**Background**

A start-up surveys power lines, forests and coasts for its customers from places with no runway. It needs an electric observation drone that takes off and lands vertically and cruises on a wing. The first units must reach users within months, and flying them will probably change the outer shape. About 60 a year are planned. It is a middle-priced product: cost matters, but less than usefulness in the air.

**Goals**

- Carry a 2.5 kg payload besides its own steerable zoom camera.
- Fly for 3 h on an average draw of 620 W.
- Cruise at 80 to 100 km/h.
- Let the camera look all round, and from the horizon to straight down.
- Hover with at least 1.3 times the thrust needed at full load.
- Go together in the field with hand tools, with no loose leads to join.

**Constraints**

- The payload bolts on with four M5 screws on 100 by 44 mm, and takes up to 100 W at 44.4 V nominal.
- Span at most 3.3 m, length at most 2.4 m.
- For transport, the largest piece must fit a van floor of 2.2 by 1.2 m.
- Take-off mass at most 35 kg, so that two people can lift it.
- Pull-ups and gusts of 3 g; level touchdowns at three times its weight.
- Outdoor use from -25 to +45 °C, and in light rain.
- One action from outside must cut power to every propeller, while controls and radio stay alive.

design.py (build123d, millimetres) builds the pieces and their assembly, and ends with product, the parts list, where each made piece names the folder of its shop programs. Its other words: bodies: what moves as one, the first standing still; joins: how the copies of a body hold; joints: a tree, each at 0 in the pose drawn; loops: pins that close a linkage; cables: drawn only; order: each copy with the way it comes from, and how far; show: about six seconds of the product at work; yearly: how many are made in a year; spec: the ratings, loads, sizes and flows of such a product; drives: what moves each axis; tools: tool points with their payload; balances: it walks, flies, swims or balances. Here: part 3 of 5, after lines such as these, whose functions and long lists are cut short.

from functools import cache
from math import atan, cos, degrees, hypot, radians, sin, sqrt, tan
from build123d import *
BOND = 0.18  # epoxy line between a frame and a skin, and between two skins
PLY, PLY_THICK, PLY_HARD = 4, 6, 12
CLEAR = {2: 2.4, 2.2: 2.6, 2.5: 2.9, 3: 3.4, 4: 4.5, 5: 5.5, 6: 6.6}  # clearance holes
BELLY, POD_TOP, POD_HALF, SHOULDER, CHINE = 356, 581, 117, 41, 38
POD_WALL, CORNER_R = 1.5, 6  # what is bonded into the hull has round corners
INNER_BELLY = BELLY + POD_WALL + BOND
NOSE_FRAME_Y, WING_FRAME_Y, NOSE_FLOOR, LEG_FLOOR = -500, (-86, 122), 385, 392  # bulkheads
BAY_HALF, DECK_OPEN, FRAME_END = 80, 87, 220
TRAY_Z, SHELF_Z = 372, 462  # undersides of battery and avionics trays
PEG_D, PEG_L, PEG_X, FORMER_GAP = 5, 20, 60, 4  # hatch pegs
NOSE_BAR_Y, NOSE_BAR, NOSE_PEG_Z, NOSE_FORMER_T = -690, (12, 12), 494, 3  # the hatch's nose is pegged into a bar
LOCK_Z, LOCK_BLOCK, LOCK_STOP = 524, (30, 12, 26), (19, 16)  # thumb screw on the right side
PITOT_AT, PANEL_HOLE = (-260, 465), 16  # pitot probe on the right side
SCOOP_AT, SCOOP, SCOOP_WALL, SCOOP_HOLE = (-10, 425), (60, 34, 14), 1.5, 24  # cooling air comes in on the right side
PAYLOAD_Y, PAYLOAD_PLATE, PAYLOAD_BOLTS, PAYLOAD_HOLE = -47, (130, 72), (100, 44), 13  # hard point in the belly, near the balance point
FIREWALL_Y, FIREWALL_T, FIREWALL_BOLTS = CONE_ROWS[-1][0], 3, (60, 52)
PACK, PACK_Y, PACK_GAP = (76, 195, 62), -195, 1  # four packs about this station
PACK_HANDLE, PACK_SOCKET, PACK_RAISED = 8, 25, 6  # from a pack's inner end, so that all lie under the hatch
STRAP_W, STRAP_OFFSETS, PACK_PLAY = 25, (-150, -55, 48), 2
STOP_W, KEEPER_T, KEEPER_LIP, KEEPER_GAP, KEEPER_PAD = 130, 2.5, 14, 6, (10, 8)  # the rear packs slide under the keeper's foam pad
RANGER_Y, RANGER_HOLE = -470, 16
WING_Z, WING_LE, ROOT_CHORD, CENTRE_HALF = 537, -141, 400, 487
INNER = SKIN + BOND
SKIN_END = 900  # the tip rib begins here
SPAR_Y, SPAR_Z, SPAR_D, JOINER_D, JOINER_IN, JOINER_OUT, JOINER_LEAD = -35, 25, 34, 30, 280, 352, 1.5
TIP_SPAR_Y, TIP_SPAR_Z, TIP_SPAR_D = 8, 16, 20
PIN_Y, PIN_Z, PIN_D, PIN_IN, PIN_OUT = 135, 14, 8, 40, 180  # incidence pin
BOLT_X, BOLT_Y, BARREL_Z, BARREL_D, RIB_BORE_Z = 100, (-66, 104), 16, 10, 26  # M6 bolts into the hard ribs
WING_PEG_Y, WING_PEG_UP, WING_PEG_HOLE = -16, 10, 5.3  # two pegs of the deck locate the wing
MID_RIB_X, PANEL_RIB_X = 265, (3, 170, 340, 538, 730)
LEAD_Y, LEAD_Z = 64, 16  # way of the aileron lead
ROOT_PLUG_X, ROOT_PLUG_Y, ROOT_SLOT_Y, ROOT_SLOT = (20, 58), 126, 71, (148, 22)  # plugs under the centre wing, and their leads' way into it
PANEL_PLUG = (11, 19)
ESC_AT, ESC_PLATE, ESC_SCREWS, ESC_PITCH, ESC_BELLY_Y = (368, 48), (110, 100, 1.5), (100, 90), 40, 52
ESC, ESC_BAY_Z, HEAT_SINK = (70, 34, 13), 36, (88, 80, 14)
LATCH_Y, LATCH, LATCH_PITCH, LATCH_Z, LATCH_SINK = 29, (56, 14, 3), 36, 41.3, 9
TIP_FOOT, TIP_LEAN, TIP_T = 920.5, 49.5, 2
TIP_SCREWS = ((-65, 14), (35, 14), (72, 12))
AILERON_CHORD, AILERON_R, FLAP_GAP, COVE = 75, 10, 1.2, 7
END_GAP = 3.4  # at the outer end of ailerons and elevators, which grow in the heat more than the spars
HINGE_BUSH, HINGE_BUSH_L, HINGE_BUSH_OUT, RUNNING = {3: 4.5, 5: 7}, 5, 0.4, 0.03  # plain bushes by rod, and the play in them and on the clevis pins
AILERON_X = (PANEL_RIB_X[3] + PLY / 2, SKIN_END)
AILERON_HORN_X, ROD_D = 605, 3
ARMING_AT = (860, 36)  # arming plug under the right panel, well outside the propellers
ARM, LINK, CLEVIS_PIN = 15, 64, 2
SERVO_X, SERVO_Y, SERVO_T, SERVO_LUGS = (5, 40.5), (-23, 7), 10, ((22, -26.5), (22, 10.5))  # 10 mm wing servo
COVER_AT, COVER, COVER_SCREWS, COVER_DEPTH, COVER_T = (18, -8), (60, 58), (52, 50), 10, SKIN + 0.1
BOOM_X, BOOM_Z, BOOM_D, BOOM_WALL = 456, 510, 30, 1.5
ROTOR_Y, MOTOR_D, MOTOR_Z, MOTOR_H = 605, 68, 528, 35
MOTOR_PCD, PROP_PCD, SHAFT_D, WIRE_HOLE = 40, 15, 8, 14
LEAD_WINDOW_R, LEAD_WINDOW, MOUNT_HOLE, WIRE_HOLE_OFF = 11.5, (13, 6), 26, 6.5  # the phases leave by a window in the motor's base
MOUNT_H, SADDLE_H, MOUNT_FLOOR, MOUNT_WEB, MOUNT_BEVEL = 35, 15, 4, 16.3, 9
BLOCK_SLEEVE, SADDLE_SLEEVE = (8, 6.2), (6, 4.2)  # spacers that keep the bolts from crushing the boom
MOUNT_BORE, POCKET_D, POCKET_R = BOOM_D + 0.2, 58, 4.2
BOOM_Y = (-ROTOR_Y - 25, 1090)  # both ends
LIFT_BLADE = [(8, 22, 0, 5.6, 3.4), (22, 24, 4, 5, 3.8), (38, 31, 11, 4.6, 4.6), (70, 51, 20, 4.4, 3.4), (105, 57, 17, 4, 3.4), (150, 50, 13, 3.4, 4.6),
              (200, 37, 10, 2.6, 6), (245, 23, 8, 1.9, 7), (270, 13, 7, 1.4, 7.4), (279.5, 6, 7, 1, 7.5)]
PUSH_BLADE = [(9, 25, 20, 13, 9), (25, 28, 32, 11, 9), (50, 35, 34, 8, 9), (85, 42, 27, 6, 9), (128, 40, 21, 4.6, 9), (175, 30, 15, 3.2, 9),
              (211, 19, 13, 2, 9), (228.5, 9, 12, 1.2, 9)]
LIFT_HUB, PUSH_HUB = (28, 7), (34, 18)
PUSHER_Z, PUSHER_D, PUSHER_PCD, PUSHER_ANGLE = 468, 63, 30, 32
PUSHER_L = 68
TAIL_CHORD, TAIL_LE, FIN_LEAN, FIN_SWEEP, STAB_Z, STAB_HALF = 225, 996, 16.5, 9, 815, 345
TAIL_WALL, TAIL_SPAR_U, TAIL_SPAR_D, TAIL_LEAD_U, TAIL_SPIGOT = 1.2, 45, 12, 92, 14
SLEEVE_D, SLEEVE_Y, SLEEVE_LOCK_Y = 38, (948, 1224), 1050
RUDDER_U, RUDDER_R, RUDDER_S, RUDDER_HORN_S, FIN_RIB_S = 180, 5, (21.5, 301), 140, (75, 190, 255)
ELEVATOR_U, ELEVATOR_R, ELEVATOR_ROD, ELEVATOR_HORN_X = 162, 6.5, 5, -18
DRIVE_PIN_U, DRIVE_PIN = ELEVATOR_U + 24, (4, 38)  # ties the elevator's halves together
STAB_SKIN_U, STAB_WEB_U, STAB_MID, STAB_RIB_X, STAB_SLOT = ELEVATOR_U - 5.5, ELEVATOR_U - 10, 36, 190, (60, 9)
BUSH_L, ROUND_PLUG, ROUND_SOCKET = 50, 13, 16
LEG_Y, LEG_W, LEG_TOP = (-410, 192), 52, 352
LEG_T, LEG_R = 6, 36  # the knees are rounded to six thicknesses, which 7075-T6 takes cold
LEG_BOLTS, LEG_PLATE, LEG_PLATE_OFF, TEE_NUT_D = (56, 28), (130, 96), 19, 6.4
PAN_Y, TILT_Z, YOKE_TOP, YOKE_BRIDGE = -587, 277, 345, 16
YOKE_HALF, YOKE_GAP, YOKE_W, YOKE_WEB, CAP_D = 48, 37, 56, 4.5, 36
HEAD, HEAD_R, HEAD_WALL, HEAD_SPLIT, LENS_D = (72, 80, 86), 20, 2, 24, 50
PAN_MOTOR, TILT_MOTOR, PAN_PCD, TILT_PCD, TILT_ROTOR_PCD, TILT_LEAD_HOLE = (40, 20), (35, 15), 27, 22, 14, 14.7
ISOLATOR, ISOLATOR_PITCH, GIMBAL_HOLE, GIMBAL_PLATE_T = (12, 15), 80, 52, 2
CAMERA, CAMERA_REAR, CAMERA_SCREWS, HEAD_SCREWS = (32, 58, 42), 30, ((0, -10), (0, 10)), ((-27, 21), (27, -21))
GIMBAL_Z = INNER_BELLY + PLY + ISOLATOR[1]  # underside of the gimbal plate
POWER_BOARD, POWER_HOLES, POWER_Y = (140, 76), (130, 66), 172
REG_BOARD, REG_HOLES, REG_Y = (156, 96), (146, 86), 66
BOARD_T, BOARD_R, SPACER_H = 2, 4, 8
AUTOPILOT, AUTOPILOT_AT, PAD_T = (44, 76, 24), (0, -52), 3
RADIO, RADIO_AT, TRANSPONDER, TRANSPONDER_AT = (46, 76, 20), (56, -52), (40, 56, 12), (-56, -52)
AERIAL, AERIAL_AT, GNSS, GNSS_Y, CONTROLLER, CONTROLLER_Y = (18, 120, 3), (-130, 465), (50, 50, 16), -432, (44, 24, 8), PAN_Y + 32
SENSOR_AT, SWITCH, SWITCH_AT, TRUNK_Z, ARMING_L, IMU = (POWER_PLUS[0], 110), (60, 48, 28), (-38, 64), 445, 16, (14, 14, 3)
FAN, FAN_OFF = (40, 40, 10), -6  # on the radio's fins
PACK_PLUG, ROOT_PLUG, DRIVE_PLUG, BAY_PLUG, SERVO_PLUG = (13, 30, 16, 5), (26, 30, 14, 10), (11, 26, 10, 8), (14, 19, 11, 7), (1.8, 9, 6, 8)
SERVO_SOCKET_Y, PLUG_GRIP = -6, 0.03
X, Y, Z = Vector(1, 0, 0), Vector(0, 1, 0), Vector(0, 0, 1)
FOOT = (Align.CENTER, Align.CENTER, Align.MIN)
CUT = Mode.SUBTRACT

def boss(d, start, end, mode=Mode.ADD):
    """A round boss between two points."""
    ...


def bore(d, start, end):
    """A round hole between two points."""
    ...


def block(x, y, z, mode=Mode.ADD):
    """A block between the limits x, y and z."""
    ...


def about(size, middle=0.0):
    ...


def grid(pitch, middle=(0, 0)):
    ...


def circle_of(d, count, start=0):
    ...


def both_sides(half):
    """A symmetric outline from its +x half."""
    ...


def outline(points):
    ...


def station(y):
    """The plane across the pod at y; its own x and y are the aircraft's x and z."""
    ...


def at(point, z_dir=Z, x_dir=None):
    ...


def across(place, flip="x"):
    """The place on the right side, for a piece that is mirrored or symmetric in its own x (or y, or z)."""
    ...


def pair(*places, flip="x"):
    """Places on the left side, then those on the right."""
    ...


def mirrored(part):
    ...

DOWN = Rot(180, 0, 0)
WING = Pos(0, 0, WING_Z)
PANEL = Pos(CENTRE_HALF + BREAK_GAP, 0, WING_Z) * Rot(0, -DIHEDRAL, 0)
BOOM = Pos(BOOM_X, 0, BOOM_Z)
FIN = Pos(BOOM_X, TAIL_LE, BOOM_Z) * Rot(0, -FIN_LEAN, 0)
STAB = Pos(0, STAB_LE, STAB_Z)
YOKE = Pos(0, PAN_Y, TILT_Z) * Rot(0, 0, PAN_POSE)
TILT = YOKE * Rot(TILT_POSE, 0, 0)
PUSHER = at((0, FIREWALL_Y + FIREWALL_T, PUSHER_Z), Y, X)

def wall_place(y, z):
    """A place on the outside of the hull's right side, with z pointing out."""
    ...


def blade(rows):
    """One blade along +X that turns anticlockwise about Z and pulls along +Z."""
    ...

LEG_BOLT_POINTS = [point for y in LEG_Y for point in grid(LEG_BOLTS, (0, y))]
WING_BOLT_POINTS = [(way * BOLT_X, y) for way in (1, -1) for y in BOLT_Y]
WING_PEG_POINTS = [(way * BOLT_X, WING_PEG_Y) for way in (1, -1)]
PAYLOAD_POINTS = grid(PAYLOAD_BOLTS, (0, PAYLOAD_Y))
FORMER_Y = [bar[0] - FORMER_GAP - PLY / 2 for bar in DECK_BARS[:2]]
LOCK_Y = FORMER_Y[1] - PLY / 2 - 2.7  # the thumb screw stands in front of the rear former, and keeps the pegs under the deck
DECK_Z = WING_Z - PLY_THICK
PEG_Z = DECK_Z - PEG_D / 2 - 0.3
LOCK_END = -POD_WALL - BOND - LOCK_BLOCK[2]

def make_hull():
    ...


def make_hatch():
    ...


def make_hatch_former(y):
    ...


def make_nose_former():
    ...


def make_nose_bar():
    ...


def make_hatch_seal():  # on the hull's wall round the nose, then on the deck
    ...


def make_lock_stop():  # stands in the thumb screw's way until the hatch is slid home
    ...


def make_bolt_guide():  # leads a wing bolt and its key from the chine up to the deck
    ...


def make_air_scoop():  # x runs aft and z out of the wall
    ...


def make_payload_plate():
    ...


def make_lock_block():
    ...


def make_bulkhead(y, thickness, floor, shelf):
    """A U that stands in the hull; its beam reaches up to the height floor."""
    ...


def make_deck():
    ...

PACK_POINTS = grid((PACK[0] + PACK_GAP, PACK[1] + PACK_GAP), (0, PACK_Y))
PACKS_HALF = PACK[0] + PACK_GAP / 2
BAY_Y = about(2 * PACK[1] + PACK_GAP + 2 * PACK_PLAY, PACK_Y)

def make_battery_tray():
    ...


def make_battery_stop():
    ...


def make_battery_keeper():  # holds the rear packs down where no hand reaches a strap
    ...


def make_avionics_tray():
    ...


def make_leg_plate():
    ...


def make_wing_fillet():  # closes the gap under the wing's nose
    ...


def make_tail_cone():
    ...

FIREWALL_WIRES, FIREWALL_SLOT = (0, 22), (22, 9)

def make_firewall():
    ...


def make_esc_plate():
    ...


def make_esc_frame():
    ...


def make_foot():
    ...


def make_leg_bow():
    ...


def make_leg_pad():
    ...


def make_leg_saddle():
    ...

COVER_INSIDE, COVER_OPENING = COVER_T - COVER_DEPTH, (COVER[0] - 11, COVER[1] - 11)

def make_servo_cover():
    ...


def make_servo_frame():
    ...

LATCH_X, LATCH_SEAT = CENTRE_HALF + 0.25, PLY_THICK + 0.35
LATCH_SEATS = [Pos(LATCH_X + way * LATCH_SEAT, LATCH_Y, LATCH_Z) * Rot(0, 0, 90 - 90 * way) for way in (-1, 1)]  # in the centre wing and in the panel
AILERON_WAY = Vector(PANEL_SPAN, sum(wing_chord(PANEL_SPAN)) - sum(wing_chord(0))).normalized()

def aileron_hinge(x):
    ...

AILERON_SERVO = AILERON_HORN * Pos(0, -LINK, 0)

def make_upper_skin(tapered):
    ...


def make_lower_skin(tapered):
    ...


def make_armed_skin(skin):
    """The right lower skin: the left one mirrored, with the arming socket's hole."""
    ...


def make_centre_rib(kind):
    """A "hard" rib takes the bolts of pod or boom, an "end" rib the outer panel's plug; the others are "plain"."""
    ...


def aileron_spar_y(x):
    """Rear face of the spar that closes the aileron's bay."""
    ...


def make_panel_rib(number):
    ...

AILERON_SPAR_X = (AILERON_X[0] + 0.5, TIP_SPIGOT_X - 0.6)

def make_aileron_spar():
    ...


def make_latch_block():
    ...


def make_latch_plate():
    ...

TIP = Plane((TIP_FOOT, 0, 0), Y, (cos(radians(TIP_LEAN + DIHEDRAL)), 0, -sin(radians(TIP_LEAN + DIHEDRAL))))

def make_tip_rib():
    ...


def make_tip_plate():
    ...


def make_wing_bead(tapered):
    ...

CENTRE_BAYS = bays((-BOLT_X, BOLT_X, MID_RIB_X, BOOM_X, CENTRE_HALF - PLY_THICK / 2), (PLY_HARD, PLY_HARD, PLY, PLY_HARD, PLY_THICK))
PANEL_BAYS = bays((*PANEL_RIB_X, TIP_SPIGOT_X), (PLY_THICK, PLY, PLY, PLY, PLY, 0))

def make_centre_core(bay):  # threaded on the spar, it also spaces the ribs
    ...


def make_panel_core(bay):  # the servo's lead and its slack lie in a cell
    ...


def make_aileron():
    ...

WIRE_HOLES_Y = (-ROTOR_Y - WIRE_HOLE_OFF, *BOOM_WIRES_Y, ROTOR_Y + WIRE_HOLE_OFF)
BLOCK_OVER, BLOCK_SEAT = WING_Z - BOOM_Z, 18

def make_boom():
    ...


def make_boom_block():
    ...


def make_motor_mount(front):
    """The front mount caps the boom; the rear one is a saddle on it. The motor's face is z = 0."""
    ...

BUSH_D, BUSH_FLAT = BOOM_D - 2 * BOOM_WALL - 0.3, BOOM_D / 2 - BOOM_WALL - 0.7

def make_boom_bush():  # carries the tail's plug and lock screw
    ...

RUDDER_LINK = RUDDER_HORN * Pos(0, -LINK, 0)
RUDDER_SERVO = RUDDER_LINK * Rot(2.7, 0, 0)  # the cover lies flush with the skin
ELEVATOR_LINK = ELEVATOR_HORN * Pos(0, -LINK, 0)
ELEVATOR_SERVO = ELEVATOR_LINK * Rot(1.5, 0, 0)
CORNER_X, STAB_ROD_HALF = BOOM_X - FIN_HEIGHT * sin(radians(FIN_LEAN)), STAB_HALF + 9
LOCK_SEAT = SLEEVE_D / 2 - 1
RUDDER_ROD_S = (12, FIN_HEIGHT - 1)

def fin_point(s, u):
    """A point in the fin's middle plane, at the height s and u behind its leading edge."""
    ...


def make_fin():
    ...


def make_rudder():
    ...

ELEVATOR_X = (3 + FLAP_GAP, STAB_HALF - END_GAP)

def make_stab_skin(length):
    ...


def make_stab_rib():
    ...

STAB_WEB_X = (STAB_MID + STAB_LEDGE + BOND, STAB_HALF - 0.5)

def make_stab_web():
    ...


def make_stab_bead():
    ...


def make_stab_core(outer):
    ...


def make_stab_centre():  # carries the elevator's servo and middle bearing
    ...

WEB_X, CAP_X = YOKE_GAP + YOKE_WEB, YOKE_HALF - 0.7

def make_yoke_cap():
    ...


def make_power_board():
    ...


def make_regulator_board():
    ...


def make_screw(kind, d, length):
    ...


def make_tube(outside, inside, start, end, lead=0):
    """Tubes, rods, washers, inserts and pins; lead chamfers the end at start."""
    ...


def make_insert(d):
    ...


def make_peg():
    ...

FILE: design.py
def make_boom_grommet():
    """Edge trim in a wire hole, about the boom's axis; it lies flush with the tube."""
    with BuildPart() as grommet:
        add(make_tube(WIRE_HOLE - 0.1, WIRE_HOLE - 2, 0, BOOM_D))
        boss(BOOM_D, (0, -WIRE_HOLE, 0), (0, WIRE_HOLE, 0), Mode.INTERSECT)
        bore(BOOM_D - 2 * BOOM_WALL - 1, (0, -WIRE_HOLE, 0), (0, WIRE_HOLE, 0))
    return grommet.part


def make_firewall_grommet():
    with BuildPart() as grommet:
        for grow, height, mode in ((-0.1, FIREWALL_T, Mode.ADD), (2.5, -1.2, Mode.ADD), (-3, FIREWALL_T, CUT)):
            with BuildSketch():
                SlotOverall(*(size + grow for size in FIREWALL_SLOT))
            extrude(amount=height, both=mode == CUT, mode=mode)
    return grommet.part


def make_lock_nut():
    with BuildPart() as nut:
        with BuildSketch():
            RegularPolygon(6.5, 6, major_radius=False)
        extrude(amount=6.8)
        boss(12, (0, 0, 0), (0, 0, 9.2))
        bore(SHAFT_D, (0, 0, 0), (0, 0, 10))
    return nut.part


def make_thin_nut():
    with BuildPart() as nut:
        with BuildSketch():
            RegularPolygon(2.75, 6, major_radius=False)
            Circle(1.5, mode=CUT)
        extrude(amount=1.5)
    return nut.part


def make_tee_nut():
    with BuildPart() as nut:
        Cylinder(7.5, 1, align=FOOT)
        boss(TEE_NUT_D, (0, 0, 0), (0, 0, -5.5))
        Hole(2.5)
    return nut.part


def make_barrel_nut():
    with BuildPart() as nut:
        boss(BARREL_D, (-PLY_HARD / 2, 0, 0), (PLY_HARD / 2, 0, 0))
        Hole(3)
    return nut.part


def make_pillar():
    with BuildPart() as pillar:
        with BuildSketch():
            RegularPolygon(2.75, 6, major_radius=False)
        extrude(amount=SPACER_H)
        boss(3, (0, 0, 0), (0, 0, -PLY))
        bore(3, (0, 0, SPACER_H), (0, 0, 1.5))
    return pillar.part


THUMB_L = 40


def make_thumb_screw():
    with BuildPart() as screw:
        Cylinder(4, 3, align=FOOT)
        with BuildSketch(Plane.XY.offset(3)):
            Circle(8)
            with PolarLocations(8.2, 18):
                Circle(0.8, mode=CUT)
        extrude(amount=3.5)
        boss(4, (0, 0, 0), (0, 0, -THUMB_L))
    return screw.part


BASE_T, WINDING_Z, BELL_T, MOTOR_BEARING = 4, 9, 4, (SHAFT_D, 16, 5)  # inside of the outrunners


def bearing_seats(length):
    return 2.5, length - BELL_T - 3 - MOTOR_BEARING[2]


def make_stator(d, length, pcd, start, window_r, window):
    """Base with a window for the phases, bearing tube and the wound stack of 24 teeth."""
    top = bearing_seats(length)[1] + MOTOR_BEARING[2]
    with BuildPart() as stator:
        Cylinder(d / 2, BASE_T, align=FOOT)
        Cylinder(pcd / 2 + 4, WINDING_Z, align=FOOT)
        with BuildSketch(Plane.XY.offset(WINDING_Z)):
            Circle(d / 2 - 4)
            with PolarLocations(d / 2 - 7, 24):
                Rectangle(9, 1.6, mode=CUT)
            with PolarLocations(15.5, 6):
                Circle(3.5, mode=CUT)
        extrude(amount=top - WINDING_Z)
        bore(MOTOR_BEARING[1] - 2, (0, 0, 1), (0, 0, top))
        for z in bearing_seats(length):
            bore(MOTOR_BEARING[1], (0, 0, z), (0, 0, z + MOTOR_BEARING[2]))
        for x, y in circle_of(pcd, 4, start):
            bore(4, (x, y, 0), (x, y, 8.5))
        with BuildSketch():
            with Locations((0, window_r)):
                SlotOverall(*window)
        extrude(amount=WINDING_Z, mode=CUT)
    return stator.part


def make_bell(d, length, stud):
    """The rotor: a vented bell with 28 magnets, on its shaft."""
    skirt = BASE_T + 0.6
    with BuildPart() as bell:
        boss(d, (0, 0, skirt), (0, 0, length))
        chamfer(bell.edges().sort_by(Axis.Z)[-1], 1.2)
        bore(d - 3, (0, 0, skirt), (0, 0, length - BELL_T))
        with BuildSketch(Plane.XY.offset(9)):
            with PolarLocations(d / 2 - 2.3, 28):
                Rectangle(2.4, 5)
        extrude(amount=length - BELL_T - 9)
        with BuildSketch(Plane.XY.offset(length)):
            with PolarLocations(d / 2 - 11, 6, 30):
                SlotOverall(15, 9, rotation=90)
        extrude(amount=-BELL_T, mode=CUT)
        boss(22, (0, 0, length - BELL_T - 2.5), (0, 0, length))
        boss(SHAFT_D, (0, 0, 1.4), (0, 0, length + stud))
        boss(SHAFT_D + 2, (0, 0, 1.4), (0, 0, bearing_seats(length)[0]))
        boss(SHAFT_D + 2, (0, 0, length - BELL_T - 3), (0, 0, length))
        if stud < 10:
            for x, y in circle_of(PROP_PCD, 2):
                bore(3, (x, y, length), (x, y, length - 6))
    return bell.part


def make_motor_bearing():
    shaft, outside, width = MOTOR_BEARING
    with BuildPart() as bearing:
        add(make_tube(outside, shaft + 0.04, 0, width))
        for z in (0, width - 0.3):
            add(make_tube(outside - 2.4, shaft + 2.6, z, z + 0.3), mode=CUT)
    return bearing.part


def make_propeller(rows, hub, screwed):
    one = blade(rows)
    with BuildPart() as propeller:
        Cylinder(hub[0] / 2, hub[1], align=FOOT)
        fillet(propeller.edges().sort_by(Axis.Z)[-1], 1)
        with PolarLocations(0, 2):
            add(one)
        Hole(SHAFT_D / 2 + 0.05)
        if screwed:
            with Locations(*circle_of(PROP_PCD, 2)):
                Hole(1.6)
    return propeller.part


def make_unit(size, sockets=(), radius=2):
    """A cased electronic unit standing on z = 0; sockets are blocks on its top: x, y, width, length, height."""
    with BuildPart() as unit:
        with BuildSketch():
            RectangleRounded(*size[:2], radius)
        extrude(amount=size[2])
        chamfer(unit.edges().group_by(Axis.Z)[-1], 0.8)
        for x, y, width, length, height in sockets:
            block(about(width, x), about(length, y), (size[2] - 1, size[2] + height))
    return unit.part


def make_finned_unit(size):
    with BuildPart() as unit:
        add(make_unit(size))
        with BuildSketch(Plane.XY.offset(size[2])):
            with GridLocations(5, 0, int(size[0] / 5) - 3, 1):
                Rectangle(2.5, size[1] - 14)
        extrude(amount=-8, mode=CUT)
    return unit.part


def make_fan():
    with BuildPart() as fan:
        with BuildSketch():
            RectangleRounded(*FAN[:2], 3)
            Circle(FAN[0] / 2 - 1, mode=CUT)
            Circle(9)
            with PolarLocations(FAN[0] / 4 + 4, 7):
                Rectangle(FAN[0] / 2 - 8.6, 1.5)
        extrude(amount=FAN[2])
    return fan.part


def make_heat_sink():
    with BuildPart() as sink:
        block(about(HEAT_SINK[0]), about(HEAT_SINK[1]), (-2, 0))
        with BuildSketch():
            with GridLocations((HEAT_SINK[0] - 1.2) / 11, 0, 12, 1):
                Rectangle(1.2, HEAT_SINK[1])
        extrude(amount=-HEAT_SINK[2])
    return sink.part


def plug_nose(plug, grip=0.0):
    """The keyed nose of a flat plug, from x = 0 back along -x."""
    half, top = (plug[1] - 3) / 2, (plug[2] - 3 + grip) / 2
    return Solid.extrude(Plane.YZ * outline(both_sides([(half, -top), (half, top / 3), (half - top * 2 / 3, top)])), -X * plug[3])


def make_flat_plug(plug):
    with BuildPart() as body:
        block((0, plug[0]), about(plug[1]), about(plug[2]))
        add(plug_nose(plug, PLUG_GRIP))
    return body.part


def make_flat_socket(plug):
    with BuildPart() as body:
        block((-plug[0], 0), about(plug[1]), about(plug[2]))
        add(plug_nose(plug), mode=CUT)
    return body.part


ESC_SOCKETS = [Rot(0, 0, turn) * Pos(ESC[0] / 2, 0, ESC[2] / 2) for turn in (180, 0)]  # supply, phases
PACK_SOCKET_AT = at((0, PACK[1] / 2 - PACK_SOCKET, PACK[2] + PACK_RAISED), Y, Z)
SERVO_SOCKET = Pos(SERVO_X[1], SERVO_SOCKET_Y, 0)


def make_motor_controller():
    """Its transistors lie on the metal base, z = 0."""
    with BuildPart() as controller:
        add(make_unit(ESC))
        for place in ESC_SOCKETS:
            add(place * plug_nose(DRIVE_PLUG), mode=CUT)
    return controller.part


def make_pack():
    handle = about(12, PACK[1] / 2 - PACK_HANDLE)
    with BuildPart() as pack:
        add(make_unit(PACK, [(0, PACK[1] / 2 - PACK_SOCKET, *PACK_PLUG[1:3], PACK_RAISED)], 4))
        add(PACK_SOCKET_AT * plug_nose(PACK_PLUG), mode=CUT)
        block(about(PACK[0] - 8), handle, (PACK[2] - 1, PACK[2] + 10))  # webbing loop
        block(about(PACK[0] - 12), handle, (PACK[2], PACK[2] + 8.5), CUT)
    return pack.part


def make_keeper_pad():
    with BuildPart() as pad:
        block(about(STOP_W), (-KEEPER_PAD[0], 0), (-KEEPER_PAD[1], 0))
        chamfer(pad.edges().filter_by(Axis.X).group_by(Axis.Z)[0].sort_by(Axis.Y)[0], 3)
    return pad.part


def make_pitot():
    """The probe points along -x; the sensor lies behind the flange, inside the wall."""
    with BuildPart() as pitot:
        with BuildSketch():
            RectangleRounded(36, 24, 6)
        extrude(amount=2)
        with BuildSketch():
            SlotOverall(14, 5)
        extrude(amount=45)
        boss(6, (8, 0, 45), (-85, 0, 45))
        chamfer(pitot.edges().filter_by(GeomType.CIRCLE).sort_by(Axis.X)[0], 1.5)
        bore(2, (-85, 0, 45), (-60, 0, 45))
        boss(PANEL_HOLE - 0.2, (0, 0, 0), (0, 0, -14))
    return pitot.part


def make_panel_plug(plug):
    """Lies along x; the two halves meet at x = 0."""
    with BuildPart() as half:
        block((0, 14 if plug else -14), about(PANEL_PLUG[1]), about(PANEL_PLUG[0]))
        play = 0 if plug else 0.5
        block((0, -7), about(PANEL_PLUG[1] - 3 + play), about(PANEL_PLUG[0] - 3 + play), Mode.ADD if plug else CUT)
    return half.part


def make_round_plug(d, length, nose, nose_length):
    with BuildPart() as plug:
        boss(d, (0, 0, 0), (0, 0, -length))
        boss(nose, (0, 0, 0), (0, 0, nose_length))
    return plug.part


def make_round_socket(d, length, mouth, depth, flange=0):
    with BuildPart() as socket:
        boss(d, (0, 0, 0), (0, 0, length))
        if flange:
            boss(flange, (0, 0, 0), (0, 0, -2))
        bore(mouth, (0, 0, -2), (0, 0, depth))
    return socket.part


def make_arming_plug():
    with BuildPart() as plug:
        add(make_round_plug(15, 12, 12, 8))
        with PolarLocations(7.8, 16):
            Cylinder(0.8, 18, mode=CUT)
    return plug.part


def make_servo_case():
    with BuildPart() as case:
        block(SERVO_X, SERVO_Y, about(SERVO_T))
        fillet(case.edges().filter_by(Axis.X), 1.2)
        for x, y in SERVO_LUGS:
            block(about(7, x), about(7, y), about(2))
            bore(CLEAR[2.2], (x, y, -2), (x, y, 2))
        bore(6, (SERVO_X[0], 0, 0), (SERVO_X[0] + 9, 0, 0))
        add(SERVO_SOCKET * plug_nose(SERVO_PLUG), mode=CUT)
    return case.part


def make_servo_output():
    with BuildPart() as output:
        with BuildSketch(Plane.YZ):
            Polygon((3.5, 0), (-3.5, 0), (-2.5, -ARM), (2.5, -ARM), align=None)
            Circle(3.5)
            with Locations((0, -ARM)):
                Circle(2.5)
                Circle(CLEVIS_PIN / 2, mode=CUT)
        extrude(amount=1, both=True)
        boss(7, (0, 0, 0), (SERVO_X[0] - 0.1, 0, 0))
        boss(5.9, (0, 0, 0), (SERVO_X[0] + 8.9, 0, 0))
    return output.part


CLEVIS_L, PUSHROD_L = 20, 40


def make_clevis():
    """Its pin lies along x, its thread along +y."""
    with BuildPart() as clevis:
        with BuildSketch(Plane.YZ):
            with Locations((3.5, 0)):
                SlotOverall(11.6, 4.6)
        extrude(amount=2.8, both=True)
        boss(4.5, (0, 7, 0), (0, CLEVIS_L, 0))
        block(about(2.4), (-3, 7), about(6), CUT)
        bore(CLEVIS_PIN, (-3, 0, 0), (3, 0, 0))
        bore(3, (0, 10, 0), (0, CLEVIS_L, 0))
    return clevis.part


def make_clevis_pin():
    """Slotted at one end and threaded at the other, along the clevis's x."""
    with BuildPart() as pin:
        boss(CLEVIS_PIN - RUNNING, (-3, 0, 0), (1.2, 0, 0))
        boss(CLEVIS_PIN, (1.2, 0, 0), (3, 0, 0))
        block((-3, -2.4), about(0.4), about(3), CUT)
    return pin.part


def make_gimbal_motor(size, hollow, points, d, rotor):
    """Stator or rotor of a hollow-shaft gimbal motor; the stator's mounting face is z = 0, the rotor's z = height."""
    outside, height = size
    with BuildPart() as half:
        if rotor:
            boss(outside, (0, 0, 6.3), (0, 0, height))
            bore(outside - 5, (0, 0, 6), (0, 0, height - 4.5))
            bore(hollow + 3.1, (0, 0, 0), (0, 0, height))
        else:
            Cylinder(outside / 2, 6, align=FOOT)
            Cylinder(outside / 2 - 3, height - 4.6, align=FOOT)
            Cylinder(hollow / 2 + 1.5, height - 0.5, align=FOOT)
            bore(hollow, (0, 0, 0), (0, 0, height))
        for x, y in points:
            bore(d, (x, y, height if rotor else 0), (x, y, height - 4.5 if rotor else 5.5))
    return half.part


def make_slip_ring(rotor):
    with BuildPart() as half:
        if rotor:
            boss(8, (0, 0, -8), (0, 0, -GIMBAL_PLATE_T - PAN_MOTOR[1] - 3))
        else:
            Cylinder(9, 1.5, align=FOOT)
            boss(12.4, (0, 0, 0), (0, 0, -18))
            bore(8.1, (0, 0, -7.9), (0, 0, -18))
    return half.part


def make_isolator():
    with BuildPart() as bobbin:
        Cylinder(ISOLATOR[0] / 2, ISOLATOR[1], align=FOOT)
        bore(3, (0, 0, 0), (0, 0, 5.5))
        bore(3, (0, 0, ISOLATOR[1]), (0, 0, ISOLATOR[1] - 5.5))
    return bobbin.part

def make_camera():
    front = CAMERA_REAR - CAMERA[1]
    with BuildPart() as camera:
        block(about(CAMERA[0]), (front + 8, CAMERA_REAR), about(CAMERA[2]))
        chamfer(camera.edges().filter_by(Axis.Y), 2)
        boss(27, (0, front + 8, 0), (0, front - 2, 0))
        bore(20, (0, front - 2, 0), (0, front, 0))
        for x, z in CAMERA_SCREWS:
            bore(2, (x, CAMERA_REAR, z), (x, CAMERA_REAR - 5.5, z))
    return camera.part


def make_strap():
    with BuildPart() as strap:
        with BuildSketch(Plane.XZ):
            Rectangle(2 * PACKS_HALF + 2, PACK[2] + PLY + 2)
            Rectangle(2 * PACKS_HALF, PACK[2] + PLY, mode=CUT)
        extrude(amount=STRAP_W / 2, both=True)
    return strap.part


def make_current_sensor():
    with BuildPart() as sensor:
        block(about(24), about(12), (-29, 0))
        bore(11.5, (0, -6, TRUNK_Z - SHELF_Z), (0, 6, TRUNK_Z - SHELF_Z))
    return sensor.part


def make_rangefinder():
    with BuildPart() as ranger:
        add(make_unit((30, 22, 30)))
        boss(RANGER_HOLE - 1, (0, 0, 0), (0, 0, -POD_WALL))
    return ranger.part


# ---------------------------------------------------------------- where the copies stand
HERE = Location()
TRAY_TOP, SHELF_TOP = TRAY_Z + PLY, SHELF_Z + PLY
POWER_AT, REG_AT = Pos(0, POWER_Y, TRAY_TOP + SPACER_H), Pos(0, REG_Y, SHELF_TOP + SPACER_H)
PILLARS = [board * Pos(x, y, -SPACER_H) for board, holes in ((POWER_AT, POWER_HOLES), (REG_AT, REG_HOLES)) for x, y in grid(holes)]
LOCK, ARMING = wall_place(LOCK_Y, LOCK_Z), across(PANEL * Pos(*ARMING_AT, 0))
PACKS = [Pos(x, y, TRAY_TOP) * Rot(0, 0, 180 * (y > PACK_Y)) for x, y in PACK_POINTS]
FAN_AT = Pos(RADIO_AT[0], RADIO_AT[1] + FAN_OFF, SHELF_TOP + RADIO[2])
ROOT_PLUGS = [WING * at((way * x, ROOT_PLUG_Y, -ROOT_PLUG[2] / 2), Z, Y) for way in (1, -1) for x in ROOT_PLUG_X]
AERIALS = pair(across(wall_place(*AERIAL_AT) * Pos(0, 0, -POD_WALL - BOND) * DOWN))
FIREWALL = PUSHER * Pos(0, 0, -FIREWALL_T)
PUSHER_NOSE = PUSHER * Pos(0, 0, PUSHER_L + PUSH_HUB[1])
ESC_PLATES = [*pair(WING * Pos(*ESC_AT, INNER)), Pos(0, ESC_BELLY_Y, INNER_BELLY)]
ESCS = [*(plate * Pos(0, y, 0) * Rot(0, 0, turn) for plate, turn in zip(ESC_PLATES, (0, 180)) for y in about(ESC_PITCH)), ESC_PLATES[2] * Pos(0, ESC_PITCH / 2, 0)]
BAY_PLUGS = pair(ESC_PLATES[0] * Pos(0, 0, ESC[2] + BAY_PLUG[2] / 2), flip="y")
HARD_RIBS = pair(WING * Pos(BOLT_X, 0, 0), WING * Pos(BOOM_X, 0, 0))
LATCH_AT = WING * Pos(LATCH_X, LATCH_Y, LATCH_Z)
LATCH_SCREWS = pair(*[LATCH_AT * Pos(x, 0, 0) for x in about(LATCH_PITCH)])
BREAK_PLUGS = pair(WING * Pos(CENTRE_HALF + 0.3, LEAD_Y, LEAD_Z), flip="y")
TIP_POINTS = [PANEL * TIP.location * Pos(u, v, 0) for u, v in TIP_SCREWS]
AILERON_SPAR = PANEL * at((AILERON_SPAR_X[0], aileron_spar_y(AILERON_SPAR_X[0]) - PLY / 2, 0), Z, AILERON_WAY)
MOTORS = pair(*[Pos(BOOM_X, y, MOTOR_Z) for y in about(2 * ROTOR_Y)])  # left front, left rear, right front, right rear
SPINS = [motor * Rot(0, 0, 90) for motor in MOTORS]
STATORS = [motor * Rot(0, 0, 180 * (motor.position.Y < 0)) for motor in MOTORS]  # each window lies on the side away from the wing
BLOCK_BOLTS = pair(*[BOOM * Pos(0, y, -BLOCK_SEAT) for y in BOLT_Y])
SADDLE_SLEEVE_Z = [way * sqrt(d ** 2 - SADDLE_SLEEVE[0] ** 2) / 2 for way, d in ((-1, BOOM_D - 2 * BOOM_WALL), (1, MOUNT_BORE))]
BOOM_TAIL = BOOM * at((0, BOOM_Y[1], 0), Y, X)
TAIL_LOCK = BOOM * at((0, SLEEVE_LOCK_Y, 0), -X, Y)
PAN_BASE, PLATE_TOP = Pos(0, PAN_Y, GIMBAL_Z) * DOWN, Pos(0, PAN_Y, GIMBAL_Z + GIMBAL_PLATE_T)
TILT_BASE, TILT_ROTOR = (place * at((YOKE_GAP, 0, 0), -X, Y) for place in (YOKE, TILT))
STUB_BASE, HEAD_BACK = YOKE * at((-WEB_X, 0, 0), X, Y), TILT * at((0, 0, 0), Y, X)
BEARING_AT = TILT * at((-HEAD[0] / 2, 0, 0), X, Y)

# Each surface: its name, the servo's place, the linkage's place, and the side on which the servo's case lies
SERVOS = [("left aileron", PANEL * AILERON_SERVO, PANEL * AILERON_SERVO, -1),
          ("right aileron", across(PANEL * AILERON_SERVO), across(PANEL * AILERON_SERVO), 1),
          ("left rudder", FIN * RUDDER_SERVO, FIN * RUDDER_LINK, 1),
          ("right rudder", across(FIN * RUDDER_SERVO), across(FIN * RUDDER_LINK), -1),
          ("elevator", STAB * ELEVATOR_SERVO, STAB * ELEVATOR_LINK, 1)]
CLEVISES = [link * end * Rot(0, 90 - 90 * side, 0) for _, _, link, side in SERVOS for end in (Pos(0, 0, -ARM), Pos(0, LINK, -ARM) * DOWN)]


def rod(outside, inside, start, end, lead=0):
    """A tube or rod along its own z, and its place between two points."""
    way = Vector(end) - Vector(start)
    return make_tube(outside, inside, 0, round(way.length, 1), lead), at(start, way)


def bush_places(start, end):
    """The bushes in the two ends of a control surface."""
    way = (Vector(end) - Vector(start)).normalized()
    return [at(Vector(start) - way * HINGE_BUSH_OUT, way), at(Vector(end) + way * HINGE_BUSH_OUT, -way)]


HINGE_BUSHES = [*pair(*[PANEL * place for place in bush_places(aileron_hinge(AILERON_X[0] + FLAP_GAP), aileron_hinge(AILERON_X[1] - END_GAP))]),
                *pair(*[FIN * place for place in bush_places(fin_point(RUDDER_S[0] + FLAP_GAP, RUDDER_U), fin_point(RUDDER_S[1] - FLAP_GAP, RUDDER_U))])]
ELEVATOR_BUSHES = pair(*[STAB * place for place in bush_places(*[(x, ELEVATOR_U, 0) for x in ELEVATOR_X])])
ELEVATOR_PIN = rod(DRIVE_PIN[0], 0, *[(x, DRIVE_PIN_U, 0) for x in about(DRIVE_PIN[1])])
CENTRE_SPAR = rod(SPAR_D, JOINER_D + 0.15, (-CENTRE_HALF, SPAR_Y, SPAR_Z), (CENTRE_HALF, SPAR_Y, SPAR_Z))
JOINER = rod(JOINER_D, JOINER_D - 4, (CENTRE_HALF - JOINER_IN, SPAR_Y, SPAR_Z), (CENTRE_HALF + JOINER_OUT, SPAR_Y, SPAR_Z), JOINER_LEAD)
WING_PIN = rod(PIN_D, 0, (CENTRE_HALF - PIN_IN, PIN_Y, PIN_Z), (CENTRE_HALF + PIN_OUT, PIN_Y, PIN_Z), JOINER_LEAD)
TIP_SPAR = rod(TIP_SPAR_D, TIP_SPAR_D - 2, (0.5, TIP_SPAR_Y, TIP_SPAR_Z), (SKIN_END + 4.5, TIP_SPAR_Y, TIP_SPAR_Z))
AILERON_ROD = rod(ROD_D, 0, aileron_hinge(PANEL_RIB_X[3] - 4), aileron_hinge(SKIN_END + 14))
RUDDER_ROD = rod(ROD_D, 0, *[fin_point(s, RUDDER_U) for s in RUDDER_ROD_S])
STAB_SPAR = rod(TAIL_SPAR_D, TAIL_SPAR_D - 2, (-STAB_ROD_HALF, TAIL_SPAR_U, 0), (STAB_ROD_HALF, TAIL_SPAR_U, 0))
ELEVATOR_SHAFT = rod(ELEVATOR_ROD, 0, (-STAB_ROD_HALF, ELEVATOR_U, 0), (STAB_ROD_HALF, ELEVATOR_U, 0))
PAN_HOLLOW, TILT_HOLLOW, LIFT_STUD, PUSHER_STUD, ROUND_NOSE = 12.6, 6, 4, 30, (9, 7)

if __name__ == "__main__":
    tapping = make_screw("pan", 2.2, 6.5)
    upper_skin, lower_skin, tip_rib, aileron, fin, rudder = make_upper_skin(True), make_lower_skin(True), make_tip_rib(), make_aileron(), make_fin(), make_rudder()
    cover, lift_propeller = make_servo_cover(), make_propeller(LIFT_BLADE, LIFT_HUB, True)
    mirrored_cover, clockwise_propeller = mirrored(cover), mirrored(lift_propeller)
    wing_bulkhead, leg_plate, leg_bow = make_bulkhead(WING_FRAME_Y[0], PLY_THICK, TRAY_Z, True), make_leg_plate(), make_leg_bow()
    peg, boom_grommet, clevis_pin = make_peg(), make_boom_grommet(), make_clevis_pin()
    esc_plate, esc_frame, wing_fillet, tip_plate = make_esc_plate(), make_esc_frame(), make_wing_fillet(), make_tip_plate()
    hard_rib, plain_rib, end_rib = (make_centre_rib(kind) for kind in ("hard", "plain", "end"))
    panel_ribs, aileron_spar, servo_frame = [make_panel_rib(k) for k in range(len(PANEL_RIB_X))], make_aileron_spar(), make_servo_frame()
    latch_block, latch_plate, boom, boom_block, boom_bush = make_latch_block(), make_latch_plate(), make_boom(), make_boom_block(), make_boom_bush()
    front_mount, rear_mount, yoke_cap = make_motor_mount(True), make_motor_mount(False), make_yoke_cap()
    stab_skin, stab_rib, stab_web = make_stab_skin(STAB_HALF - STAB_MID), make_stab_rib(), make_stab_web()
    stator, bell, motor_bearing = make_stator(MOTOR_D, MOTOR_H, MOTOR_PCD, 0, LEAD_WINDOW_R, LEAD_WINDOW), make_bell(MOTOR_D, MOTOR_H, LIFT_STUD), make_motor_bearing()
    servo_case, servo_output, clevis, esc, aerial = make_servo_case(), make_servo_output(), make_clevis(), make_motor_controller(), make_unit(AERIAL)
    pack, strap, pillar, isolator = make_pack(), make_strap(), make_pillar(), make_isolator()
    thin_nut, tee_nut, barrel_nut, foot, bolt_guide, heat_sink = make_thin_nut(), make_tee_nut(), make_barrel_nut(), make_foot(), make_bolt_guide(), make_heat_sink()
    centre_cores, panel_cores = [make_centre_core(k) for k in range(len(CENTRE_BAYS))], [make_panel_core(k) for k in range(len(PANEL_BAYS))]
    inner_tail_core, outer_tail_core, panel_bead, stab_bead = make_stab_core(False), make_stab_core(True), make_wing_bead(True), make_stab_bead()
    pack_plug, root_plug, drive_plug, bay_plug, servo_plug = (make_flat_plug(plug) for plug in (PACK_PLUG, ROOT_PLUG, DRIVE_PLUG, BAY_PLUG, SERVO_PLUG))
    root_socket, bay_socket = make_flat_socket(ROOT_PLUG), make_flat_socket(BAY_PLUG)
    hinge_bush, elevator_bush = (make_tube(HINGE_BUSH[d], d + RUNNING, 0, HINGE_BUSH_L) for d in (ROD_D, ELEVATOR_ROD))
    panel_plug, panel_socket = make_panel_plug(True), make_panel_plug(False)
    tail_plug, tail_socket = make_round_plug(ROUND_PLUG, 16, *ROUND_NOSE), make_round_socket(ROUND_SOCKET, 12, ROUND_NOSE[0] + 0.3, ROUND_NOSE[1])
    assembly = Compound(children=[
        # Pod
        HERE * make_hull(),  # Hull-1
        HERE * make_hatch(),  # Hatch-1
        station(FORMER_Y[0] + PLY / 2).location * make_hatch_former(FORMER_Y[0]),  # Front hatch former-1
        station(FORMER_Y[1] + PLY / 2).location * make_hatch_former(FORMER_Y[1]),  # Rear hatch former-1
        *[at((x, y - PLY / 2, PEG_Z), Y) * peg for y in FORMER_Y for x in about(2 * PEG_X)],  # Hatch peg
        HERE * make_nose_former(),  # Nose former-1
        at((0, NOSE_BAR_Y - FORMER_GAP - NOSE_FORMER_T, NOSE_PEG_Z), Y) * peg,  # Nose peg-1
        HERE * make_nose_bar(),  # Nose bar-1
        HERE * make_hatch_seal(),  # Hatch seal-1
        Pos(LOCK_STOP[0] / 2 + 3 - DECK_OPEN, FORMER_Y[1] + (PLY + LOCK_STOP[1]) / 2, DECK_Z - 0.5 - PLY_HARD) * make_lock_stop(),  # Lock stop-1
        LOCK * make_lock_block(),  # Lock block-1
        LOCK * Pos(0, 0, LOCK_END) * DOWN * make_insert(4),  # Lock insert-1
        LOCK * make_thumb_screw(),  # Thumb screw-1
        station(NOSE_FRAME_Y + PLY / 2).location * make_bulkhead(NOSE_FRAME_Y, PLY, NOSE_FLOOR, False),  # Nose bulkhead-1
        station(LEG_Y[0] + PLY_THICK / 2).location * make_bulkhead(LEG_Y[0], PLY_THICK, LEG_FLOOR, False),  # Leg bulkhead-1
        *[station(y + PLY_THICK / 2).location * wing_bulkhead for y in (*WING_FRAME_Y, PACK_Y)],  # Wing bulkhead
        Pos(0, 0, DECK_Z) * make_deck(),  # Deck-1
        Pos(0, 0, TRAY_Z) * make_battery_tray(),  # Battery tray-1
        Pos(0, BAY_Y[0] - PLY_HARD / 2, TRAY_TOP) * make_battery_stop(),  # Battery stop-1
        Pos(0, BAY_Y[1], TRAY_TOP) * make_battery_keeper(),  # Battery keeper-1
        Pos(0, BAY_Y[1], TRAY_TOP + PACK[2] + KEEPER_GAP) * make_keeper_pad(),  # Keeper pad-1
        Pos(0, 0, SHELF_Z) * make_avionics_tray(),  # Avionics tray-1
        *[place * wing_fillet for place in pair(WING * Pos(BOLT_X - 2, 0, 0))],  # Wing fillet
        HERE * make_tail_cone(),  # Tail cone-1
        *[place * bolt_guide for place in pair(*[Pos(BOLT_X, y, 0) for y in BOLT_Y], flip="y")],  # Bolt guide
        *[Pos(x, y, WING_Z + WING_PEG_UP - PEG_L) * peg for x, y in WING_PEG_POINTS],  # Wing peg
        wall_place(*SCOOP_AT) * make_air_scoop(),  # Air scoop-1
        Pos(0, PAYLOAD_Y, INNER_BELLY) * make_payload_plate(),  # Payload plate-1
        *[Pos(x, y, INNER_BELLY + PLY_THICK) * tee_nut for x, y in PAYLOAD_POINTS],  # Payload nut
        *[Pos(x, y, BELLY) * DOWN * make_screw("button", 5, 10) for x, y in PAYLOAD_POINTS],  # Payload screw
        Pos(0, PAYLOAD_Y, BELLY) * make_round_socket(PAYLOAD_HOLE - 0.2, 13, 8, 6, 17),  # Payload socket-1
        # Legs
        *[Pos(0, y, INNER_BELLY) * Rot(0, 0, turn) * leg_plate for y, turn in zip(LEG_Y, (0, 180))],  # Leg plate
        *[Pos(x, y, INNER_BELLY + PLY_THICK) * tee_nut for x, y in LEG_BOLT_POINTS],  # Tee nut
        Pos(0, LEG_Y[0], LEG_TOP) * make_leg_pad(),  # Leg pad-1
        Pos(0, LEG_Y[1], LEG_TOP) * make_leg_saddle(),  # Leg saddle-1
        *[Pos(0, y, 0) * leg_bow for y in LEG_Y],  # Leg bow
        *[place * foot for place in pair(*[Pos(0, y, 0) for y in LEG_Y], flip="y")],  # Foot
        *[Pos(x, y, LEG_TOP - LEG_T) * DOWN * make_screw("button", 5, 20) for x, y in LEG_BOLT_POINTS],  # Leg bolt
        # Supply and avionics
        *[place * pack for place in PACKS],  # Battery
        *[place * PACK_SOCKET_AT * pack_plug for place in PACKS],  # Battery plug
        *[Pos(0, PACK_Y + offset, TRAY_Z + (PACK[2] + PLY) / 2) * strap for offset in STRAP_OFFSETS],  # Battery strap
        ARMING * make_round_socket(PANEL_HOLE - 0.2, ARMING_L, 12, 8, 20),  # Arming socket-1
        ARMING * Pos(0, 0, -2) * make_arming_plug(),  # Arming plug-1
        Pos(*SWITCH_AT, SHELF_Z) * DOWN * make_unit(SWITCH),  # Battery switch-1
        Pos(*SENSOR_AT, SHELF_Z) * make_current_sensor(),  # Current sensor-1
        *[place * pillar for place in PILLARS],  # Board pillar
        POWER_AT * make_power_board(),  # Power board-1
        REG_AT * make_regulator_board(),  # Regulator board-1
        *[place * Pos(0, 0, SPACER_H + BOARD_T) * make_screw("pan", 3, 6) for place in PILLARS],  # Board screw
        Pos(*AUTOPILOT_AT, SHELF_TOP) * make_unit((*AUTOPILOT[:2], PAD_T)),  # Damping pad-1
        Pos(*AUTOPILOT_AT, SHELF_TOP + PAD_T) * make_unit(AUTOPILOT, [(0, 0, 38, 38, 6)]),  # Autopilot-1
        Pos(*RADIO_AT, SHELF_TOP) * make_finned_unit(RADIO),  # Radio-1
        FAN_AT * make_fan(),  # Fan-1
        Pos(*TRANSPONDER_AT, SHELF_TOP) * make_unit(TRANSPONDER),  # Transponder-1
        *[place * aerial for place in AERIALS],  # Aerial
        Pos(0, GNSS_Y, WING_Z) * make_unit(GNSS, radius=20),  # Satellite receiver-1
        Pos(0, RANGER_Y, INNER_BELLY) * make_rangefinder(),  # Rangefinder-1
        wall_place(*PITOT_AT) * make_pitot(),  # Pitot probe-1
        *[place * esc_frame for place in ESC_PLATES],  # Controller frame
        *[place * esc_plate for place in ESC_PLATES],  # Controller plate
        *[place * Pos(x, y, -ESC_PLATE[2]) * DOWN * tapping for place in ESC_PLATES for x, y in grid(ESC_SCREWS)],  # Plate screw
        *[place * esc for place in ESCS],  # Motor controller
        *[place * ESC_SOCKETS[0] * drive_plug for place in ESCS],  # Supply plug
        *[place * ESC_SOCKETS[1] * drive_plug for place in ESCS],  # Phase plug
        *[place * bay_socket for place in BAY_PLUGS],  # Boom socket
        *[place * bay_plug for place in BAY_PLUGS],  # Boom plug
        *[place * Pos(0, 0, -ESC_PLATE[2]) * heat_sink for place in ESC_PLATES[:2]],  # Heat sink
        # Pusher
        FIREWALL * make_firewall(),  # Firewall-1
        FIREWALL * Pos(*FIREWALL_WIRES, 0) * make_firewall_grommet(),  # Firewall grommet-1
        *[FIREWALL * Pos(x, y, 0) * make_insert(4) for x, y in grid(FIREWALL_BOLTS)],  # Firewall insert
        *[PUSHER * Pos(x, y, 0) * make_screw("cap", 4, 10) for x, y in grid(FIREWALL_BOLTS)],  # Firewall screw
        PUSHER * make_stator(PUSHER_D, PUSHER_L, PUSHER_PCD, 45, FIREWALL_WIRES[1], [size - 3 for size in FIREWALL_SLOT]),  # Pusher stator-1
        PUSHER * make_bell(PUSHER_D, PUSHER_L, PUSHER_STUD),  # Pusher rotor-1
        *[PUSHER * Pos(0, 0, z) * motor_bearing for z in bearing_seats(PUSHER_L)],  # Pusher bearing
        *[FIREWALL * Pos(x, y, 0) * DOWN * make_screw("cap", 4, 10) for x, y in circle_of(PUSHER_PCD, 4, 45)],  # Pusher screw
        PUSHER_NOSE * Rot(0, 0, 90 - PUSHER_ANGLE) * DOWN * make_propeller(PUSH_BLADE, PUSH_HUB, False),  # Pusher propeller-1
        PUSHER_NOSE * make_tube(16, 8.4, 0, 1.6),  # Propeller washer-1
        PUSHER_NOSE * Pos(0, 0, 1.6) * make_lock_nut(),  # Propeller nut-1
        # Centre wing
        WING * make_upper_skin(False),  # Centre upper skin-1
        WING * make_lower_skin(False),  # Centre lower skin-1
        WING * CENTRE_SPAR[1] * CENTRE_SPAR[0],  # Centre spar-1
        WING * make_wing_bead(False),  # Centre bead-1
        WING * centre_cores[0],  # Middle core-1
        WING * centre_cores[1],  # Left inner core-1
        WING * centre_cores[2],  # Left controller core-1
        WING * centre_cores[3],  # Left end core-1
        WING * mirrored(centre_cores[1]),  # Right inner core-1
        WING * mirrored(centre_cores[2]),  # Right controller core-1
        WING * mirrored(centre_cores[3]),  # Right end core-1
        *[place * hard_rib for place in HARD_RIBS],  # Hard rib
        *[place * plain_rib for place in pair(WING * Pos(MID_RIB_X, 0, 0))],  # Plain rib
        *[place * end_rib for place in pair(WING * Pos(CENTRE_HALF - PLY_THICK / 2, 0, 0))],  # End rib
        *[place * Pos(0, y, BARREL_Z) * barrel_nut for place in HARD_RIBS for y in BOLT_Y],  # Barrel nut
        *[place * root_socket for place in ROOT_PLUGS],  # Wing socket
        *[place * root_plug for place in ROOT_PLUGS],  # Wing plug
        *[Pos(x, y, DECK_Z) * DOWN * make_tube(12, 6.4, 0, 1.6) for x, y in WING_BOLT_POINTS],  # Wing washer
        *[Pos(x, y, DECK_Z - 1.6) * DOWN * make_screw("cap", 6, 30) for x, y in WING_BOLT_POINTS],  # Wing bolt
        *[place * latch_block for place in pair(*[WING * seat for seat in LATCH_SEATS], flip="y")],  # Latch block
        *[place * make_insert(4) for place in LATCH_SCREWS],  # Latch insert
        *[place * latch_plate for place in pair(LATCH_AT)],  # Latch plate
        *[place * Pos(0, 0, LATCH[2]) * make_screw("countersunk", 4, 10) for place in LATCH_SCREWS],  # Latch screw
        *[place * panel_socket for place in BREAK_PLUGS],  # Panel socket
        # Outer panels
        PANEL * upper_skin,  # Left upper skin-1
        PANEL * lower_skin,  # Left lower skin-1
        PANEL * tip_rib,  # Left tip rib-1
        PANEL * aileron,  # Left aileron-1
        PANEL * panel_bead,  # Left bead-1
        PANEL * panel_cores[0],  # Left root core-1
        PANEL * panel_cores[1],  # Left second core-1
        PANEL * panel_cores[2],  # Left third core-1
        PANEL * panel_cores[3],  # Left servo core-1
        PANEL * panel_cores[4],  # Left tip core-1
        across(PANEL) * mirrored(upper_skin),  # Right upper skin-1
        across(PANEL) * make_armed_skin(lower_skin),  # Right lower skin-1
        across(PANEL) * mirrored(tip_rib),  # Right tip rib-1
        across(PANEL) * mirrored(aileron),  # Right aileron-1
        across(PANEL) * mirrored(panel_bead),  # Right bead-1
        across(PANEL) * mirrored(panel_cores[0]),  # Right root core-1
        across(PANEL) * mirrored(panel_cores[1]),  # Right second core-1
        across(PANEL) * mirrored(panel_cores[2]),  # Right third core-1
        across(PANEL) * mirrored(panel_cores[3]),  # Right servo core-1
        across(PANEL) * mirrored(panel_cores[4]),  # Right tip core-1
        *[place * panel_ribs[0] for place in pair(PANEL * Pos(PANEL_RIB_X[0], 0, 0))],  # Root rib
        *[place * panel_ribs[1] for place in pair(PANEL * Pos(PANEL_RIB_X[1], 0, 0))],  # Second rib
        *[place * panel_ribs[2] for place in pair(PANEL * Pos(PANEL_RIB_X[2], 0, 0))],  # Third rib
        *[place * panel_ribs[3] for place in pair(PANEL * Pos(PANEL_RIB_X[3], 0, 0))],  # Hinge rib
        *[place * panel_ribs[4] for place in pair(PANEL * Pos(PANEL_RIB_X[4], 0, 0))],  # Short rib
        *[place * JOINER[0] for place in pair(WING * JOINER[1])],  # Joiner
        *[place * WING_PIN[0] for place in pair(WING * WING_PIN[1])],  # Incidence pin
        *[place * TIP_SPAR[0] for place in pair(PANEL * TIP_SPAR[1])],  # Panel spar
        *[place * aileron_spar for place in pair(AILERON_SPAR, flip="y")],  # Aileron spar
        *[place * AILERON_ROD[0] for place in pair(PANEL * AILERON_ROD[1])],  # Aileron rod
        *[place * servo_frame for place in pair(SERVOS[0][1] * Pos(-COVER_AT[0], COVER_AT[1], COVER_INSIDE))],  # Servo frame
        *[place * panel_plug for place in BREAK_PLUGS],  # Panel plug
        *[place * tip_plate for place in pair(PANEL * TIP.location * Pos(0, 0, TIP_T / 2), flip="z")],  # Tip plate
        *[place * make_insert(3) for place in pair(*TIP_POINTS)],  # Tip insert
        *[place * Pos(0, 0, TIP_T) * make_screw("button", 3, 6) for place in pair(*TIP_POINTS)],  # Tip screw
        # Booms and lift drives
        *[place * boom for place in pair(BOOM)],  # Boom
        *[place * Pos(0, y, 0) * boom_grommet for place in pair(BOOM) for y in WIRE_HOLES_Y],  # Boom grommet
        *[place * boom_block for place in pair(BOOM)],  # Boom block
        *[place * make_tube(*BLOCK_SLEEVE, 0, BLOCK_SEAT + BLOCK_OVER) for place in BLOCK_BOLTS],  # Block sleeve
        *[place * DOWN * make_tube(12, 6.4, 0, 1.6) for place in BLOCK_BOLTS],  # Boom washer
        *[place * DOWN * Pos(0, 0, 1.6) * make_screw("cap", 6, 70) for place in BLOCK_BOLTS],  # Boom bolt
        *[place * Pos(0, y, BOOM_Z - MOTOR_Z) * make_tube(*SADDLE_SLEEVE, *SADDLE_SLEEVE_Z) for place in MOTORS[1::2] for y in about(MOTOR_PCD)],  # Saddle sleeve
        *[place * front_mount for place in MOTORS[::2]],  # Front mount

        *[place * rear_mount for place in MOTORS[1::2]],  # Rear mount
        *[place * stator for place in STATORS],  # Lift stator
        *[place * bell for place in SPINS],  # Lift rotor
        *[place * Pos(0, 0, z) * motor_bearing for place in MOTORS for z in bearing_seats(MOTOR_H)],  # Lift bearing
        *[place * Pos(x, 0, -MOUNT_FLOOR) * DOWN * make_screw("cap", 4, 10) for place in MOTORS for x in about(MOTOR_PCD)],  # Motor screw
        *[place * Pos(0, y, -seat) * DOWN * make_screw("button", 4, 40) for place, seat in zip(MOTORS, 2 * [MOUNT_H, MOTOR_Z - BOOM_Z + BOOM_D / 2]) for y in about(MOTOR_PCD)],  # Motor bolt
        *[SPINS[k] * Pos(0, 0, MOTOR_H) * clockwise_propeller for k in (0, 3)],  # Clockwise propeller
        *[SPINS[k] * Pos(0, 0, MOTOR_H) * lift_propeller for k in (1, 2)],  # Anticlockwise propeller
        *[place * Pos(x, 0, MOTOR_H + LIFT_HUB[1]) * make_screw("button", 3, 12) for place in SPINS for x in about(PROP_PCD)],  # Propeller screw
        *[place * boom_bush for place in pair(BOOM * Pos(0, BOOM_Y[1], 0), flip="z")],  # Boom bush
        *[place * make_insert(4) for place in pair(TAIL_LOCK * Pos(0, 0, BUSH_FLAT))],  # Bush insert
        *[place * tail_plug for place in pair(BOOM_TAIL)],  # Tail plug
        # Tail
        FIN * fin,  # Left fin-1
        FIN * rudder,  # Left rudder-1
        across(FIN) * mirrored(fin),  # Right fin-1
        across(FIN) * mirrored(rudder),  # Right rudder-1
        *[place * RUDDER_ROD[0] for place in pair(FIN * RUDDER_ROD[1])],  # Rudder rod
        *[place * tail_socket for place in pair(BOOM_TAIL * Pos(0, 0, 0.3))],  # Tail socket
        *[place * make_screw("button", 4, 10) for place in pair(TAIL_LOCK * Pos(0, 0, LOCK_SEAT))],  # Tail screw
        STAB * make_stab_skin(2 * STAB_HALF),  # Stabiliser upper skin-1
        *[place * stab_skin for place in pair(STAB * Pos((STAB_HALF + STAB_MID) / 2, 0, 0) * Rot(0, 180, 0))],  # Stabiliser lower skin
        STAB * make_stab_centre(),  # Stabiliser centre-1
        STAB * STAB_SPAR[1] * STAB_SPAR[0],  # Stabiliser spar-1
        *[place * stab_rib for place in pair(STAB * Pos(STAB_RIB_X, 0, 0))],  # Stabiliser rib
        *[place * stab_web for place in pair(STAB * Pos(sum(STAB_WEB_X) / 2, STAB_WEB_U, 0))],  # Stabiliser web
